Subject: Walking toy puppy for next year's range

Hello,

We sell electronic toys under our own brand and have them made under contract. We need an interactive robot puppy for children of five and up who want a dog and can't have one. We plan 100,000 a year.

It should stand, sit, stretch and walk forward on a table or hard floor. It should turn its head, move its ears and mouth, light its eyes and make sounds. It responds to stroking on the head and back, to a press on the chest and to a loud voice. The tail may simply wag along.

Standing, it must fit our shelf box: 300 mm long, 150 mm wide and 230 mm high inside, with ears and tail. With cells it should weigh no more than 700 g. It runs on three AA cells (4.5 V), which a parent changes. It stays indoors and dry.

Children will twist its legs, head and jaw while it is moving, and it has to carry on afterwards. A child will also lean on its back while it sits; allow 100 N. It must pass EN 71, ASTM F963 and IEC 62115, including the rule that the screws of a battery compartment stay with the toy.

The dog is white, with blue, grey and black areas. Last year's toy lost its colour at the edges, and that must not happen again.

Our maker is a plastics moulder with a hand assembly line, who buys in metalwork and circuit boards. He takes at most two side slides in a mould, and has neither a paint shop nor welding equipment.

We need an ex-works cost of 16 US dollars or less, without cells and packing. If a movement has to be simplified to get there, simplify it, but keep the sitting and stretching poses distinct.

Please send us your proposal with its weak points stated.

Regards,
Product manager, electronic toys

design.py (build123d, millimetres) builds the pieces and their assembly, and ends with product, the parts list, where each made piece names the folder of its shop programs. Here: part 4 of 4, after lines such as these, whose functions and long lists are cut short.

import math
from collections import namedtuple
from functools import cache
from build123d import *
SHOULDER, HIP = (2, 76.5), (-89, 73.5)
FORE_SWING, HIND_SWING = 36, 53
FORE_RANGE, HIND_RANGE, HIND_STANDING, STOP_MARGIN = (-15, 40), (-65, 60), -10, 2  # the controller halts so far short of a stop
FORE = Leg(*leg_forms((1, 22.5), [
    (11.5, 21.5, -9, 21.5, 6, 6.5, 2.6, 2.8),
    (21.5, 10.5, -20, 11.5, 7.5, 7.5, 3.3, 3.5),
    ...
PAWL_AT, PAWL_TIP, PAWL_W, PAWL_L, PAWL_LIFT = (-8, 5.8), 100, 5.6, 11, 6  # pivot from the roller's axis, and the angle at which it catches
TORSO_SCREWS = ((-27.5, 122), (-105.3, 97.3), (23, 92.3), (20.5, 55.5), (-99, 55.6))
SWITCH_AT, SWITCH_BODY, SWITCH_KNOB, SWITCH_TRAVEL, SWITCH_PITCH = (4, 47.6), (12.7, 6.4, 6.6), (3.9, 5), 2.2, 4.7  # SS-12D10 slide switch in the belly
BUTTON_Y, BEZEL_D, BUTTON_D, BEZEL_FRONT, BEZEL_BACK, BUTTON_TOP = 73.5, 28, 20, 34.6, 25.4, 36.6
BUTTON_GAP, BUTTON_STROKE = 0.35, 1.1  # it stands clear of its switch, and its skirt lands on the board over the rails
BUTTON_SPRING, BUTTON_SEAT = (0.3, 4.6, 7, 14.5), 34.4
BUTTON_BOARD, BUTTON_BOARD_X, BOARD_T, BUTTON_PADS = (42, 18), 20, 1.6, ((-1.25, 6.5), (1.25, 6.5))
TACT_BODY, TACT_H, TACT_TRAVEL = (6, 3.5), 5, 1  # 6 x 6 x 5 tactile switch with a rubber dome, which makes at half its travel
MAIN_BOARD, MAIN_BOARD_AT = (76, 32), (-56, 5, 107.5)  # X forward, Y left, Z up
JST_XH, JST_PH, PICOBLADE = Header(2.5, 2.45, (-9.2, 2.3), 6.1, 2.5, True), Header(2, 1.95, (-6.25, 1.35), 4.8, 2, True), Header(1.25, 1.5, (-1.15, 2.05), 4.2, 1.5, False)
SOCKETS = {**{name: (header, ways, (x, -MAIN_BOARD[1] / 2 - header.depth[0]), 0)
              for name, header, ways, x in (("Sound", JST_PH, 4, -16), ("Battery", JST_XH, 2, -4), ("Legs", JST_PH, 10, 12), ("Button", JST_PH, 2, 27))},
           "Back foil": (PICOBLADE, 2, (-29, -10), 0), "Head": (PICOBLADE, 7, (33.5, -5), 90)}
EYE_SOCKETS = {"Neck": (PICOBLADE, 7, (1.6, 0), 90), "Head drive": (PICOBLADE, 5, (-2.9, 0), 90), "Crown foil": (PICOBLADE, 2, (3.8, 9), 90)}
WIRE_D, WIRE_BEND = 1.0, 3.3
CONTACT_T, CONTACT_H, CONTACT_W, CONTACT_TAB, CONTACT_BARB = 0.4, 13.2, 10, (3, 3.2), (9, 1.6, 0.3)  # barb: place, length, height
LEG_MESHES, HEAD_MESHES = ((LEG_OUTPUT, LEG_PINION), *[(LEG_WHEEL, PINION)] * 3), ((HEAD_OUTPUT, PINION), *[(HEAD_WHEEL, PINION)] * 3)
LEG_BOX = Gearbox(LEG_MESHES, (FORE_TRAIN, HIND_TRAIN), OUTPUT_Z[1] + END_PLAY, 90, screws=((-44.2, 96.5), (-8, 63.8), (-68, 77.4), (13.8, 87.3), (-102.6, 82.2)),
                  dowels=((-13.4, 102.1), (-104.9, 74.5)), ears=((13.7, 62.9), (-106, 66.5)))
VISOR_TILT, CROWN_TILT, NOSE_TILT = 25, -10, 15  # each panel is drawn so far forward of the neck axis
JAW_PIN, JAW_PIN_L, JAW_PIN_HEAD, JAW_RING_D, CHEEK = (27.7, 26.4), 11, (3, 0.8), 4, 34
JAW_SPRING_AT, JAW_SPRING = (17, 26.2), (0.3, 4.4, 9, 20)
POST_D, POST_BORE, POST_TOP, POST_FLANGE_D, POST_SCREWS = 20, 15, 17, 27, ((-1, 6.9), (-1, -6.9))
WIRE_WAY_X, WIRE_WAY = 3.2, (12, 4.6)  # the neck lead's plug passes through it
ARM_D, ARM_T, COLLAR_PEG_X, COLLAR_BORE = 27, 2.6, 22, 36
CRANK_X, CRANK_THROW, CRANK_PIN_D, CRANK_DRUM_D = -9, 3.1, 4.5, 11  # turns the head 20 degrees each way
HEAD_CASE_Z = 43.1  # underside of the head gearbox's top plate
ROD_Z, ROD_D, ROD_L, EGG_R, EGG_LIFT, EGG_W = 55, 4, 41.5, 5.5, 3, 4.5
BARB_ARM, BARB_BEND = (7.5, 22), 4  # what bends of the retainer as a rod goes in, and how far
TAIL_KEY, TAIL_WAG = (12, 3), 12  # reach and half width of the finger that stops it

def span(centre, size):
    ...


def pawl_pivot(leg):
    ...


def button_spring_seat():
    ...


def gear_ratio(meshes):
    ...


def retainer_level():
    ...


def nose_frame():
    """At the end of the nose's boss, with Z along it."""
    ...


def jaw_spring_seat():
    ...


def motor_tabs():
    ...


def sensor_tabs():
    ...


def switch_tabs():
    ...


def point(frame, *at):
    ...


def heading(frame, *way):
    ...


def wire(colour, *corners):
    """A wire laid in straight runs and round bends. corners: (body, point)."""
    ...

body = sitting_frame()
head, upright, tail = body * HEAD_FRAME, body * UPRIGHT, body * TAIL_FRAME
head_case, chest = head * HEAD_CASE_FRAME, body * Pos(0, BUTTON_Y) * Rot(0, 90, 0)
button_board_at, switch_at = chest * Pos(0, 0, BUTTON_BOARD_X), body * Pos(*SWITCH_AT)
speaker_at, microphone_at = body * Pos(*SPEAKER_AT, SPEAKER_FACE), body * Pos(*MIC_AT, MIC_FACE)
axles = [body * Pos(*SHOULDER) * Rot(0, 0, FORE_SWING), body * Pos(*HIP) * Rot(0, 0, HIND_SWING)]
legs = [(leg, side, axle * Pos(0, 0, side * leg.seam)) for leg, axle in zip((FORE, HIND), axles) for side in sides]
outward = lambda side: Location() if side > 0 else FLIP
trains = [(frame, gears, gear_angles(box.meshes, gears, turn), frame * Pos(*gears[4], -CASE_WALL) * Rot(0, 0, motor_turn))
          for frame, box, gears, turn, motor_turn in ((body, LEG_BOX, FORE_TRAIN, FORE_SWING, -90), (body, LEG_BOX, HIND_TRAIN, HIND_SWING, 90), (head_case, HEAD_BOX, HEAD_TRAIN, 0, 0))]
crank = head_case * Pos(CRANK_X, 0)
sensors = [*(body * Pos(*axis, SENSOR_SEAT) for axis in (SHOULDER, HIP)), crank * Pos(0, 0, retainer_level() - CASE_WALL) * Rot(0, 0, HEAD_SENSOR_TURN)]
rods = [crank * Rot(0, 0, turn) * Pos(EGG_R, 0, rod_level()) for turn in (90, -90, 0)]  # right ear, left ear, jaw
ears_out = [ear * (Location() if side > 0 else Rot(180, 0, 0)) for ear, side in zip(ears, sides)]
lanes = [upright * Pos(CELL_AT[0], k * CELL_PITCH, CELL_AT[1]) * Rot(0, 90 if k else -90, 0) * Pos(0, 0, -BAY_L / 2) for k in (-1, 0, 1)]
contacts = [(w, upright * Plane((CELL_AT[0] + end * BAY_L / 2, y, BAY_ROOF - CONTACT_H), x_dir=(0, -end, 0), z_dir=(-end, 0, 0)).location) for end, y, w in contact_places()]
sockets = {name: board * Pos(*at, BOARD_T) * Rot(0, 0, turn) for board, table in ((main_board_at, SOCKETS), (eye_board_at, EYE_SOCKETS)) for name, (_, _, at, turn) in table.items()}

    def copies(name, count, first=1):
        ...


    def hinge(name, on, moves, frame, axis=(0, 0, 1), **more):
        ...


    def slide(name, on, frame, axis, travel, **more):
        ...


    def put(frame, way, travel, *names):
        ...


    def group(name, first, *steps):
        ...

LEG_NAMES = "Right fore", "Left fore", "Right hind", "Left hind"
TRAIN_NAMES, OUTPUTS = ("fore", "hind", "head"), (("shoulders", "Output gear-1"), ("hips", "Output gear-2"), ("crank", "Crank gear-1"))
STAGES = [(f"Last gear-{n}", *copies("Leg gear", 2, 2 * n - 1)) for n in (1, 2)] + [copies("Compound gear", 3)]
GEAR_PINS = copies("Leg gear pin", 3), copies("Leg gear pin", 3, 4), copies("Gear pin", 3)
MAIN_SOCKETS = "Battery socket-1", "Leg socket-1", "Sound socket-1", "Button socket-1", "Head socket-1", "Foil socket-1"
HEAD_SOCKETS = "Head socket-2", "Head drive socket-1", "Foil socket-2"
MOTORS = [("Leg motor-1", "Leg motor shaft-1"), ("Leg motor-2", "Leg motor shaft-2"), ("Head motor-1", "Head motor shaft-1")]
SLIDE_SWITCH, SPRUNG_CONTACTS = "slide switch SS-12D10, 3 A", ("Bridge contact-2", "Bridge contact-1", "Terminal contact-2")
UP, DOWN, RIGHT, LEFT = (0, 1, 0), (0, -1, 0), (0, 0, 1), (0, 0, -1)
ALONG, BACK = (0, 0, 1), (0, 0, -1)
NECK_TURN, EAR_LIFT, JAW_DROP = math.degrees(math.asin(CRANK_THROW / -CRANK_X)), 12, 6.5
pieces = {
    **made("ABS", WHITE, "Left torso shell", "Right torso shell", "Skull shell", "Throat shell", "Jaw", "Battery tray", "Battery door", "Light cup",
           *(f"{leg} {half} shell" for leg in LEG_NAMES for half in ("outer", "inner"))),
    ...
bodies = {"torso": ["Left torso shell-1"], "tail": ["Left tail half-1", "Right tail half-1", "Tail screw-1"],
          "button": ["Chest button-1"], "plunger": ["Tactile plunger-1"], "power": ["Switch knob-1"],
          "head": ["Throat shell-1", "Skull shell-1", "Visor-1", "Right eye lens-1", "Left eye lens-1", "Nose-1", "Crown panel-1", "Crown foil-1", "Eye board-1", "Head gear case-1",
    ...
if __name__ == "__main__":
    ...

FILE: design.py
    # Panels, visor and ear caps are solvent-cemented, ABS to ABS; the foils are self-adhesive
    joins = [*([f"{side} back panel-1", f"{side} torso shell-1", "glue"] for side in ("Left", "Right")),
             ["Back foil-1", "Left torso shell-1", "glue"], ["Crown foil-1", "Crown panel-1", "glue"], ["Speaker-1", "Right torso shell-1", "glue"], ["Microphone-1", "Right torso shell-1", "glue"],
             ["Tactile switch-1", "Button board-1", "solder"], *([copy, "Main board-1", "solder"] for copy in MAIN_SOCKETS), *([copy, "Eye board-1", "solder"] for copy in HEAD_SOCKETS),
             *([copy, "Battery tray-1", "press"] for copy in (*copies("Terminal contact", 2), *copies("Bridge contact", 2), "Slide switch-1")),
             *([*pair, "solder"] for pair in zip(copies("Cell spring", 3), SPRUNG_CONTACTS)),
             *([copy, "Battery tray-1", "press"] for copy in copies("Door insert", 2)),  # melted in with a hot tip
             *([f"{name}-1", "Skull shell-1", "glue"] for name in ("Visor", "Crown panel")), *([f"{side} eye lens-1", "Visor-1", "glue"] for side in ("Left", "Right")),
             *([copy, "Eye board-1", "glue"] for copy in copies("Light cup", 2)), *([copy, "Throat shell-1", "press"] for copy in copies("Jaw pin", 2)),
             ["Ear cap-1", "Right ear-1", "glue"], ["Ear cap-2", "Left ear-1", "glue"],
             ["Crank gear-1", "Crank shaft-1", "press"], ["Head cam-1", "Crank shaft-1", "press"]]
    joints = [hinge("shoulders", "torso", "fore legs", axles[0], range=[v - FORE_SWING for v in FORE_RANGE], after={"hips": -12}),  # the hind paws draw back first
              hinge("hips", "torso", "hind legs", axles[1], range=[v - HIND_SWING for v in HIND_RANGE]),
              hinge("neck", "torso", "head", head, range=[-NECK_TURN, NECK_TURN]),
              hinge("crank", "head", "crank", crank),
              hinge("jaw", "head", "jaw", head * Pos(JAW_PIN[0], 0, JAW_PIN[1]), (0, 1, 0), range=[0, JAW_DROP]),
              *(hinge(name, "head", name, ear, (0, -1, 0), range=[0, EAR_LIFT]) for name, ear in zip(("right ear", "left ear"), ears_out)),
              hinge("tail", "torso", "tail", tail, (1, 0, 0), range=[-TAIL_WAG, TAIL_WAG]),
              slide("button", "torso", chest * Pos(0, 0, BUTTON_TOP), BACK, [0, BUTTON_STROKE]),
              slide("plunger", "torso", button_board_at * Pos(0, 0, BOARD_T + TACT_H), BACK, [0, BUTTON_STROKE - BUTTON_GAP]),
              slide("power", "torso", switch_at, (1, 0, 0), [-SWITCH_TRAVEL, 0], holds_by=["Slide switch-1", "Switch knob-1"])]
    followers = [{"joint": "plunger", "between": ["Tactile plunger-1", "Chest button-1"], "toward": -1}]
    stops = [{"joint": "tail", "at": TAIL_WAG, "between": ["Left tail half-1", "Left torso shell-1"]}, {"joint": "tail", "at": -TAIL_WAG, "between": ["Right tail half-1", "Right torso shell-1"]},
             {"joint": "button", "at": BUTTON_STROKE, "between": ["Chest button-1", "Button board-1"]},
             *({"joint": joint["name"], "at": end, "between": [hub, "Right torso shell-1"]} for joint, hub in zip(joints, ("Leg hub-1", "Leg hub-3")) for end in joint["range"])]
    limbs = [{"name": f"{name} barb", "of": "Rod retainer-1", "at": point(head_case, CRANK_X, side * BARB_ARM[0], retainer_level()), "axis": heading(head_case, -side, 0, 0), "range": [0, BARB_BEND],
              "box": [[x, y, z] for x, y, z in zip(span(CRANK_X, 8), sorted(side * r for r in BARB_ARM), span(retainer_level(), 4))]} for name, side in (("right", 1), ("left", -1))]
    couples, drives = [], []

    for k, (name, moved) in enumerate((("right ear", "Right ear-1"), ("left ear", "Left ear-1"), ("jaw", "Jaw-1"))):
        bodies[f"{name} rod"] = [f"Push rod-{k + 1}"]
        joints.append(slide(f"{name} rod", "head", rods[k], (1, 0, 0), [0, EGG_LIFT]))
        followers += [{"joint": f"{name} rod", "between": [f"Push rod-{k + 1}", "Head cam-1"], "toward": -1}, {"joint": name, "between": [moved, f"Push rod-{k + 1}"], "toward": -1}]

    for n, name in enumerate(("fore legs", "hind legs"), 1):
        # The output gear and the clutch disc turn with their shaft until a forced leg makes them slip
        bodies[name] = [f"{piece}-{n}" for piece in ("Leg shaft", "Shaft ring", "Sensor rotor", "Output gear", "Clutch disc", "Clutch spring")]
        joins += [[f"Shaft ring-{n}", f"Leg shaft-{n}", "snap"], *([copy, f"Leg shaft-{n}", "press"] for copy in copies("Leg hub", 2, 2 * n - 1))]
    for n, (name, (leg, side, seam)) in enumerate(zip(LEG_NAMES, legs), 1):
        pair, wheel, catch = "fore legs" if leg is FORE else "hind legs", f"{name.lower()} roller", f"{name.lower()} pawl"
        bodies[pair] += [f"{name} outer shell-1", f"{name} inner shell-1", *(f"{piece}-{n}" for piece in ("Leg hub", "Knee screw", "Paw screw", "Hub screw", "Hub cap"))]
        bodies[wheel], bodies[catch] = [f"Paw roller-{n}", f"Roller pin-{n}"], [f"Pawl-{n}"]
        joins += [[f"Hub cap-{n}", f"{name} outer shell-1", "snap"], [f"Paw roller-{n}", f"Roller pin-{n}", "press"], [f"{name} inner shell-1", f"Leg hub-{n}", "press"]]
        joints += [hinge(wheel, pair, wheel, seam * Pos(*leg.roller), BACK), hinge(catch, pair, catch, seam * Pos(*pawl_pivot(leg)), range=[0, PAWL_LIFT])]
        followers.append({"joint": catch, "between": [f"Pawl-{n}", f"Paw roller-{n}"], "toward": -1})

    for n, (name, (frame, gears, _, motor), (output, output_copy)) in enumerate(zip(TRAIN_NAMES, trains, OUTPUTS)):
        carrier, case, meshes = ("head", "Head gear case-1", HEAD_MESHES) if name == "head" else ("torso", "Leg gear case-1", LEG_MESHES)
        driver, driver_copy = output, output_copy
        for k, copy in enumerate((*STAGES[n], f"Motor pinion-{n + 1}"), 1):
            gear = f"{name} gear {k}" if k < 4 else f"{name} rotor"
            bodies[gear] = [copy] if k < 4 else [copy, MOTORS[n][1]]
            joins.append([GEAR_PINS[n][k - 1], case, "press"] if k < 4 else [copy, MOTORS[n][1], "press"])
            joints.append(hinge(gear, carrier, gear, frame * Pos(*gears[k])))
            couples.append({"follows": gear, "drive": driver, "ratio": -gear_ratio(meshes[k - 1:k]), "between": [copy, driver_copy]})
            driver, driver_copy = gear, copy
        # 66% through four meshes; speeds without load; rated at 35% of the stall. The head's peak is its stall, the legs' the slip of their clutches.
        # Rising from sitting takes 0.275 N m at the hips; at their stop, the shells bear the load
        rated, peak, rpm = (0.08, 0.23, 6800) if name == "head" else (0.29, 0.5, 9000)
        drives.append({"joint": output, "by": list(MOTORS[n]), "rated": rated, "peak": peak, "speed": round(rpm * 6 / gear_ratio(meshes))})

    def gear_train_steps(frame, n):
        """Pins, motor and the three compound gears of train n."""
        return [put(frame, ALONG, 25, *GEAR_PINS[n]), put(frame, BACK, 30, *MOTORS[n]), put(frame, ALONG, 20, f"Motor pinion-{n + 1}"),
                *(put(frame, ALONG, 22, copy) for copy in STAGES[n][::-1])]

    def leg_steps(n):
        name, (leg, side, seam) = LEG_NAMES[n - 1], legs[n - 1]
        out = seam * outward(side)
        return [group(f"{name} roller", f"Paw roller-{n}", put(out, ALONG, 15, f"Roller pin-{n}")),
                group(f"{name} leg", f"{name} inner shell-1", put(out, ALONG, 15, f"@{name} roller"), put(out, ALONG, 15, f"Pawl-{n}"),
                      put(out, ALONG, 20, f"{name} outer shell-1"), put(out, BACK, 25, f"Knee screw-{n}", f"Paw screw-{n}")),
                put(out, ALONG, 25, f"@{name} leg"), put(out, ALONG, 30, f"Hub screw-{n}"), put(out, ALONG, 14, f"Hub cap-{n}")]

    order = [
        *(group(f"leg shaft {n}", f"Leg shaft-{n}", put(axle, (-1, 0, 0), 8, f"Shaft ring-{n}")) for n, axle in enumerate(axles, 1)),
        group("leg gearbox", "Leg gear case-1", *gear_train_steps(body, 0), *gear_train_steps(body, 1), put(body, RIGHT, 25, *copies("Output gear", 2)),
              put(body, LEFT, 60, "@leg shaft 1"), put(body, LEFT, 60, "@leg shaft 2"), put(body, RIGHT, 32, *copies("Clutch disc", 2)), put(body, RIGHT, 32, "Leg gear cover-1"),
              put(body, RIGHT, 25, *copies("Leg cover screw", len(LEG_BOX.screws))), put(body, RIGHT, 28, *copies("Clutch spring", 2)),
              *(put(body, LEFT, 38, f"Angle sensor-{n}", f"Sensor rotor-{n}") for n in (1, 2)), put(body, LEFT, 40, *copies("Sensor screw", 2)),
              put(body, RIGHT, 22, "Leg hub-1", "Leg hub-3"), put(body, LEFT, 22, "Leg hub-2", "Leg hub-4")),
        group("crank", "Crank gear-1", put(head_case, BACK, 15, "Crank shaft-1")),
        group("eye lamps", "Eye board-1", put(head, ALONG, 8, *HEAD_SOCKETS), put(head, ALONG, 8, *copies("Light cup", 2))),
        group("head gearbox", "Head gear case-1", *gear_train_steps(head_case, 2), put(head_case, ALONG, 40, "@crank"), put(head_case, BACK, 45, "Head cam-1"),
              put(head_case, ALONG, 22, "Head gear cover-1"), put(head_case, ALONG, 22, *copies("Head cover screw", 3)),
              put(head_case, BACK, 20, "Push rod-3"), put(head_case, BACK, 18, "Rod retainer-1"), put(head_case, BACK, 25, "Retainer screw-1"),
              put(head_case, BACK, 15, "Angle sensor-3", "Sensor rotor-3"), put(head_case, BACK, 25, "Sensor screw-3"),
              put(head, ALONG, 20, "@eye lamps"), put(head, ALONG, 20, *copies("Eye board screw", 2))),
        group("crown", "Crown panel-1", put(head, BACK, 25, "Crown foil-1")),
        group("visor", "Visor-1", put(head * Rot(0, VISOR_TILT, 0), BACK, 30, "Right eye lens-1", "Left eye lens-1")),
        group("skull", "Skull shell-1", put(head * Rot(0, CROWN_TILT, 0), ALONG, 30, "@crown"), put(head * Rot(0, VISOR_TILT, 0), ALONG, 40, "@visor"),
              put(head * nose_frame(), ALONG, 30, "Nose-1"), put(head * nose_frame(), BACK, 40, "Nose screw-1")),
        *(group(name, f"{name.capitalize()}-1", put(ear, ALONG, 25, f"Ear hinge-{n}")) for n, (name, ear) in enumerate(zip(("right ear", "left ear"), ears_out), 1)),
        group("head", "Throat shell-1", put(head, BACK, 25, "Neck post-1"), put(head, ALONG, 45, "Neck arm-1"), put(head, ALONG, 45, *copies("Neck screw", 2)),
              put(head, ALONG, 50, "Jaw-1"), put(head, (0, -1, 0), 20, "Jaw pin-1"), put(head, (0, 1, 0), 20, "Jaw pin-2"), put(head, ALONG, 35, "Jaw spring-1"),
              put(head, ALONG, 45, "@head gearbox"), put(head, ALONG, 55, *copies("Head case screw", 2)), put(head, ALONG, 42, "@skull"), put(head, BACK, 70, *copies("Head screw", 4)),
              put(rods[0], (1, 0, 0), 45, "Push rod-1"), put(rods[1], (1, 0, 0), 45, "Push rod-2"),
              *(step for n, (name, ear) in enumerate(zip(("right ear", "left ear"), ears_out), 1)
                for step in (put(ear, ALONG, 18, f"@{name}"), put(ear, ALONG, 25, f"Ear screw-{n}"), put(ear, ALONG, 12, f"Ear cap-{n}"))),
              put(head, BACK, 16, "Collar-1")),
        group("tail", "Left tail half-1", put(body, RIGHT, 10, "Right tail half-1"), put(body, RIGHT, 15, "Tail screw-1")),
        *(group(f"sprung contact {n}", name, put(lane, ALONG, 6, f"Cell spring-{n}")) for n, (name, lane) in enumerate(zip(SPRUNG_CONTACTS, lanes), 1)),
        group("battery bay", "Battery tray-1", put(body, DOWN, 16, *copies("Door insert", 2)), put(body, DOWN, 24, "Terminal contact-1"),
              *(put(body, DOWN, 24, f"@sprung contact {n}") for n in (1, 2, 3)), put(body, DOWN, 14, "Slide switch-1", "Switch knob-1")),
        group("door", "Battery door-1", put(body, DOWN, 16, *copies("Door screw", 2)), put(body, UP, 12, *copies("Door washer", 2))),
        group("controller", "Main board-1", put(body, UP, 8, *MAIN_SOCKETS)),
        group("button switch", "Button board-1", put(chest, ALONG, 8, "Tactile switch-1", "Tactile plunger-1")),
        group("chest button", "Bezel-1", put(chest, BACK, 18, "Chest button-1"), put(chest, BACK, 18, "Button spring-1"), put(chest, BACK, 12, "@button switch"),
              put(chest, BACK, 12, *copies("Button screw", 2))),
        group("right torso", "Right torso shell-1", put(body, LEFT, 32, "Speaker-1", "Microphone-1"), put(body, RIGHT, 36, "Right back panel-1")),
        {"put": ["Left torso shell-1"]}, put(body, LEFT, 36, "Left back panel-1"), put(body, RIGHT, 20, "Back foil-1"),
        put(body, RIGHT, 50, "@leg gearbox"), put(body, RIGHT, 55, *copies("Leg case screw", 2)),
        *(put(body, RIGHT, 70, name) for name in ("@battery bay", "@controller", "@chest button", "@tail")), put(body, RIGHT, 110, "@head"),
        put(body, RIGHT, 62, "@right torso"), put(body, RIGHT, 55, *copies("Torso screw", len(TORSO_SCREWS))),  # every lead is plugged before this
        *(step for n in (1, 2, 3, 4) for step in leg_steps(n)),
        *(put(body, DOWN, 75, copy) for copy in copies("Cell", 3)), put(body, DOWN, 60, "@door")]

    def in_torso(*points):
        return [("torso", point(body, *p)) for p in points]

    def in_head(*points):
        return [("head", point(head, *p)) for p in points]

    def to_terminal(on, frame, at, lead):
        return [(on, point(frame * Pos(lead), *at)), (on, point(frame, *at))]

    def from_plug(name, way, run=WIRE_BEND + 0.1):
        """A wire leaves its plug straight."""
        (header, ways, *_), on = {**SOCKETS, **EYE_SOCKETS}[name], "torso" if name in SOCKETS else "head"
        x = (way - (ways - 1) / 2) * header.pitch
        at, lead = ((x, header.depth[0] - header.plug, header.high / 2), (0, -run, 0)) if header.sideways else ((x, 0.45, header.high + header.plug), (0, 0, run))
        return to_terminal(on, sockets[name], at, lead)[::-1]

    def plug_x(name, way):
        header, ways, (x, _), _ = SOCKETS[name]
        return MAIN_BOARD_AT[0] + x + (way - (ways - 1) / 2) * header.pitch

    def down_the_cover(name, way, depth, level):
        """From a plug at the board's edge, and down over the gear cover to a level."""
        return from_plug(name, way) + in_torso((plug_x(name, way), 105.5, depth), (plug_x(name, way), level, depth))

    def across(way, depth):
        """From the legs' plug, under the board and between the gear trains to their left side."""
        return from_plug("Legs", way) + in_torso((plug_x("Legs", way), 103.5, 16.4), (plug_x("Legs", way), 103.5, depth))

    def up_the_neck(way):
        y, (start, rise) = (way - 3) * PICOBLADE.pitch, from_plug("Head", way)
        z = -y - MAIN_BOARD_AT[1] - SOCKETS["Head"][2][1]
        return [start, rise, *in_torso((-16.5, 118.2, z), (-8, 107, -y)), ("torso", point(head, WIRE_WAY_X, y, 12)),
                *in_head((WIRE_WAY_X, y, 23.4), (30.8, y - 2, 23.4), (30.8, y - 7, 44), (36, y - 7, 51), (36, y - 7, 57), (36, y - 3, 70.2)), *from_plug("Neck", way)[::-1]]

    def contact_tab(k, along_strip):
        at, lead = ((CONTACT_TAB[0] / 2, CONTACT_T / 2), (5.5, 0, 0)) if along_strip else ((0, CONTACT_T), (0, 0, 5))
        return to_terminal("torso", [place for w, place in contacts if w == CONTACT_W][k], (at[0], CONTACT_H + CONTACT_TAB[1] - 0.6, at[1]), lead)

    def switch_tab(k):
        x, y = switch_tabs()[k]
        return to_terminal("torso", switch_at, (x, y - 1, 0.3), (0, 0, 16.5))

    def motor_tab(n, k):
        x, y, z = motor_tabs()[k]
        return to_terminal("torso", trains[n][3], (x, y, z), (0, 5 + 1.5 * (k != n), 0)) if n < 2 else to_terminal("head", trains[n][3], (x, y - 0.6, z - 0.2), (0, 0, -3.6))

    def sensor_tab(n, k):
        return to_terminal("head" if n == 2 else "torso", sensors[n], sensor_tabs()[k], (0, 5, 0))

    cables = [wire("red", *contact_tab(0, True)[::-1], *in_torso((-11.2, 72.7, 22), (-7.6, 65.5, 22), (SWITCH_AT[0], 62, 22)), *switch_tab(0)),
              wire("red", *down_the_cover("Battery", 1, 19.3, 74.5), *in_torso((-11, 74.5, 19.3), (-6, 67.5, 22), (SWITCH_AT[0] + SWITCH_PITCH, 64, 22)), *switch_tab(1)),
              wire("black", *down_the_cover("Battery", 0, 19.3, 80), *in_torso((-66.4, 73.3, 19.3)), *contact_tab(1, False)),
              wire("yellow", *from_plug("Back foil", 0), *in_torso((-70, 117.5, -5), (-70, 122, -5))),
              # The crown's lead has a loop, so that it is plugged with the skull held beside the head
              wire("yellow", *from_plug("Crown foil", 0), *in_head((23, 4, 74.5), (18, -8, 74.5), (0, -14, 72), (-22, -14, 66), (-25, 8, 66), (-10, 10, 72), (-8, -2, 79), (-8, -2, 86.4))),
              *(wire(colour, *up_the_neck(way)) for way, colour in enumerate(("yellow", "orange", "violet", "white", "brown", "red", "black")))]
    for k, colour in enumerate(("violet", "white", "brown")):
        depth = -7.5 - 1.3 * k
        for n, (way, axis) in enumerate(((9 - k, SHOULDER), (k, HIP))):
            cables.append(wire(colour, *across(way, depth), *in_torso((axis[0] + sensor_tabs()[k][0], 103.5, depth)), *sensor_tab(n, k)))
        cables.append(wire(colour, *from_plug("Head drive", k), *in_head((17, (k - 2) * PICOBLADE.pitch, 70.2)), *sensor_tab(2, k)))
    for k, colour in enumerate(("red", "black")):
        apart, depth = 1.2 * k, -20 - 1.3 * k
        # Speaker and microphone share a lead with a loop, so that it is plugged with the right shell held beside the torso
        slack = lambda way, level: [*down_the_cover("Sound", way, 22.3, 80.4 + 1.2 * way), *in_torso(*((-58.2 - 1.2 * way, y, 22.3) for y in (80.4 + 1.2 * way, level)))]
        cables += [
            wire(colour, *across(6 - k, depth), *in_torso((-19.8 + 1.5 * k, 103.5, depth)), *motor_tab(0, k)),
            wire(colour, *across(3 + k, depth), *in_torso((-68.5 - 1.5 * k, 103.5, depth)), *motor_tab(1, 1 - k)),
            wire(colour, *from_plug("Head drive", 4 - k, 4.6), *motor_tab(2, 1 - k)),
            wire("blue", *down_the_cover("Button", k, 19.3, 96.5 + apart), *in_torso((16.8, 96.5 + apart, 19.3 + apart), (16.8, 96.5 + apart, 1.25 - 2.5 * k), (18, 88, 1.25 - 2.5 * k)),
                 *to_terminal("torso", button_board_at, (*BUTTON_PADS[k], -WIRE_D / 2), (0, 4, 0))),
            wire("green", *slack(k, 92 + 3 * k), ("torso", point(speaker_at, -8.5 + 3.5 * k, 6.5 + 3 * k, -2.9))),
            wire("grey", *slack(2 + k, 100.5 + apart), *in_torso((-26.5 + 2 * k, 100.5 + apart, 22.3)), *to_terminal("torso", microphone_at, (2 * k - 1, 1.7, -2.7), (0, 0, -3.6)))]

    product = {
        "name": "Interactive robot puppy",
        "yearly": 100000,
        "pieces": pieces, "bodies": bodies, "joins": joins, "joints": joints, "couples": couples, "followers": followers, "drives": drives,
        "loops": [{"between": ["torso", "crank"], "type": "slot", "at": point(head, CRANK_X - CRANK_THROW, 0, POST_TOP + ARM_T / 2), "axis": heading(head, *ALONG), "along": heading(head, 1, 0, 0)}],
        "stops": stops,
        "limbs": limbs,
        "springs": [{"copy": "Jaw spring-1", "from": ["jaw", point(head, *JAW_SPRING_AT, jaw_spring_seat())], "to": ["head", point(head, *JAW_SPRING_AT, HEAD_CASE_Z)]},
                    {"copy": "Button spring-1", "from": ["torso", point(chest, 0, 0, button_spring_seat())], "to": ["button", point(chest, 0, 0, BUTTON_SEAT)]}],
        # Motor rail: three AA cells give 4.5 V, and 3 A with all motors stalled, through the slide switch (the only stop), a 3 A plug and a 1.5 A resettable fuse.
        # Logic rail: 4.2 V, 25 mA, behind a Schottky diode and 220 uF, which carry it through a motor's start. All wires are 26 AWG.
        # A reversed cell rests on the tray's rails and makes no contact; a diode across the rail would trip the fuse as well.
        # Fore and hind motors (1.2 A): a 4 A bridge of PMN48XP and CSD17313Q2 transistors each, by red and black pairs of the leg lead.
        # Head motor (0.38 A): a third such bridge, by the neck lead, the eye board and the head drive's lead.
        # Angle sensors of shoulders, hips and crank: fed by a pin of the ATtiny3216 and read by its ADC; violet, white and brown wires of the same leads.
        # Speaker: the bridge output of a WTN6170 voice chip, green pair. Microphone: an MCP6001 with a gain of 100, grey pair.
        # Eye lamps: a pin of the ATtiny3216, orange wire through the neck. Chest button: blue pair. Crown and back foils: touch inputs, a yellow wire each.
        "cables": cables,
        "order": order,
        "balances": True,
        # All three drives are steered by their sensors. At the end of the line the controller stores their readings at the legs' stops and with the head straight
        "show": [{"move": {"button": BUTTON_STROKE}, "seconds": 0.2}, {"move": {"button": 0}, "light": True, "seconds": 0.2},
                 {"move": {"crank": 360}, "seconds": 2.5, "steady": True},
                 {"move": {"shoulders": -FORE_SWING, "hips": HIND_STANDING - HIND_SWING}, "seconds": 0.9},
                 *({"move": {"shoulders": step - FORE_SWING, "hips": HIND_STANDING - HIND_SWING - step}, "seconds": 0.3} for step in (12, -10, 12, -10)),
                 {"move": {"shoulders": FORE_RANGE[1] - STOP_MARGIN - FORE_SWING, "hips": HIND_RANGE[0] + STOP_MARGIN - HIND_SWING}, "seconds": 0.7},
                 {"move": {"shoulders": 0, "hips": 0}, "seconds": 1.2}],
        "spec": {"grams": 605, "volts": 4.5}}
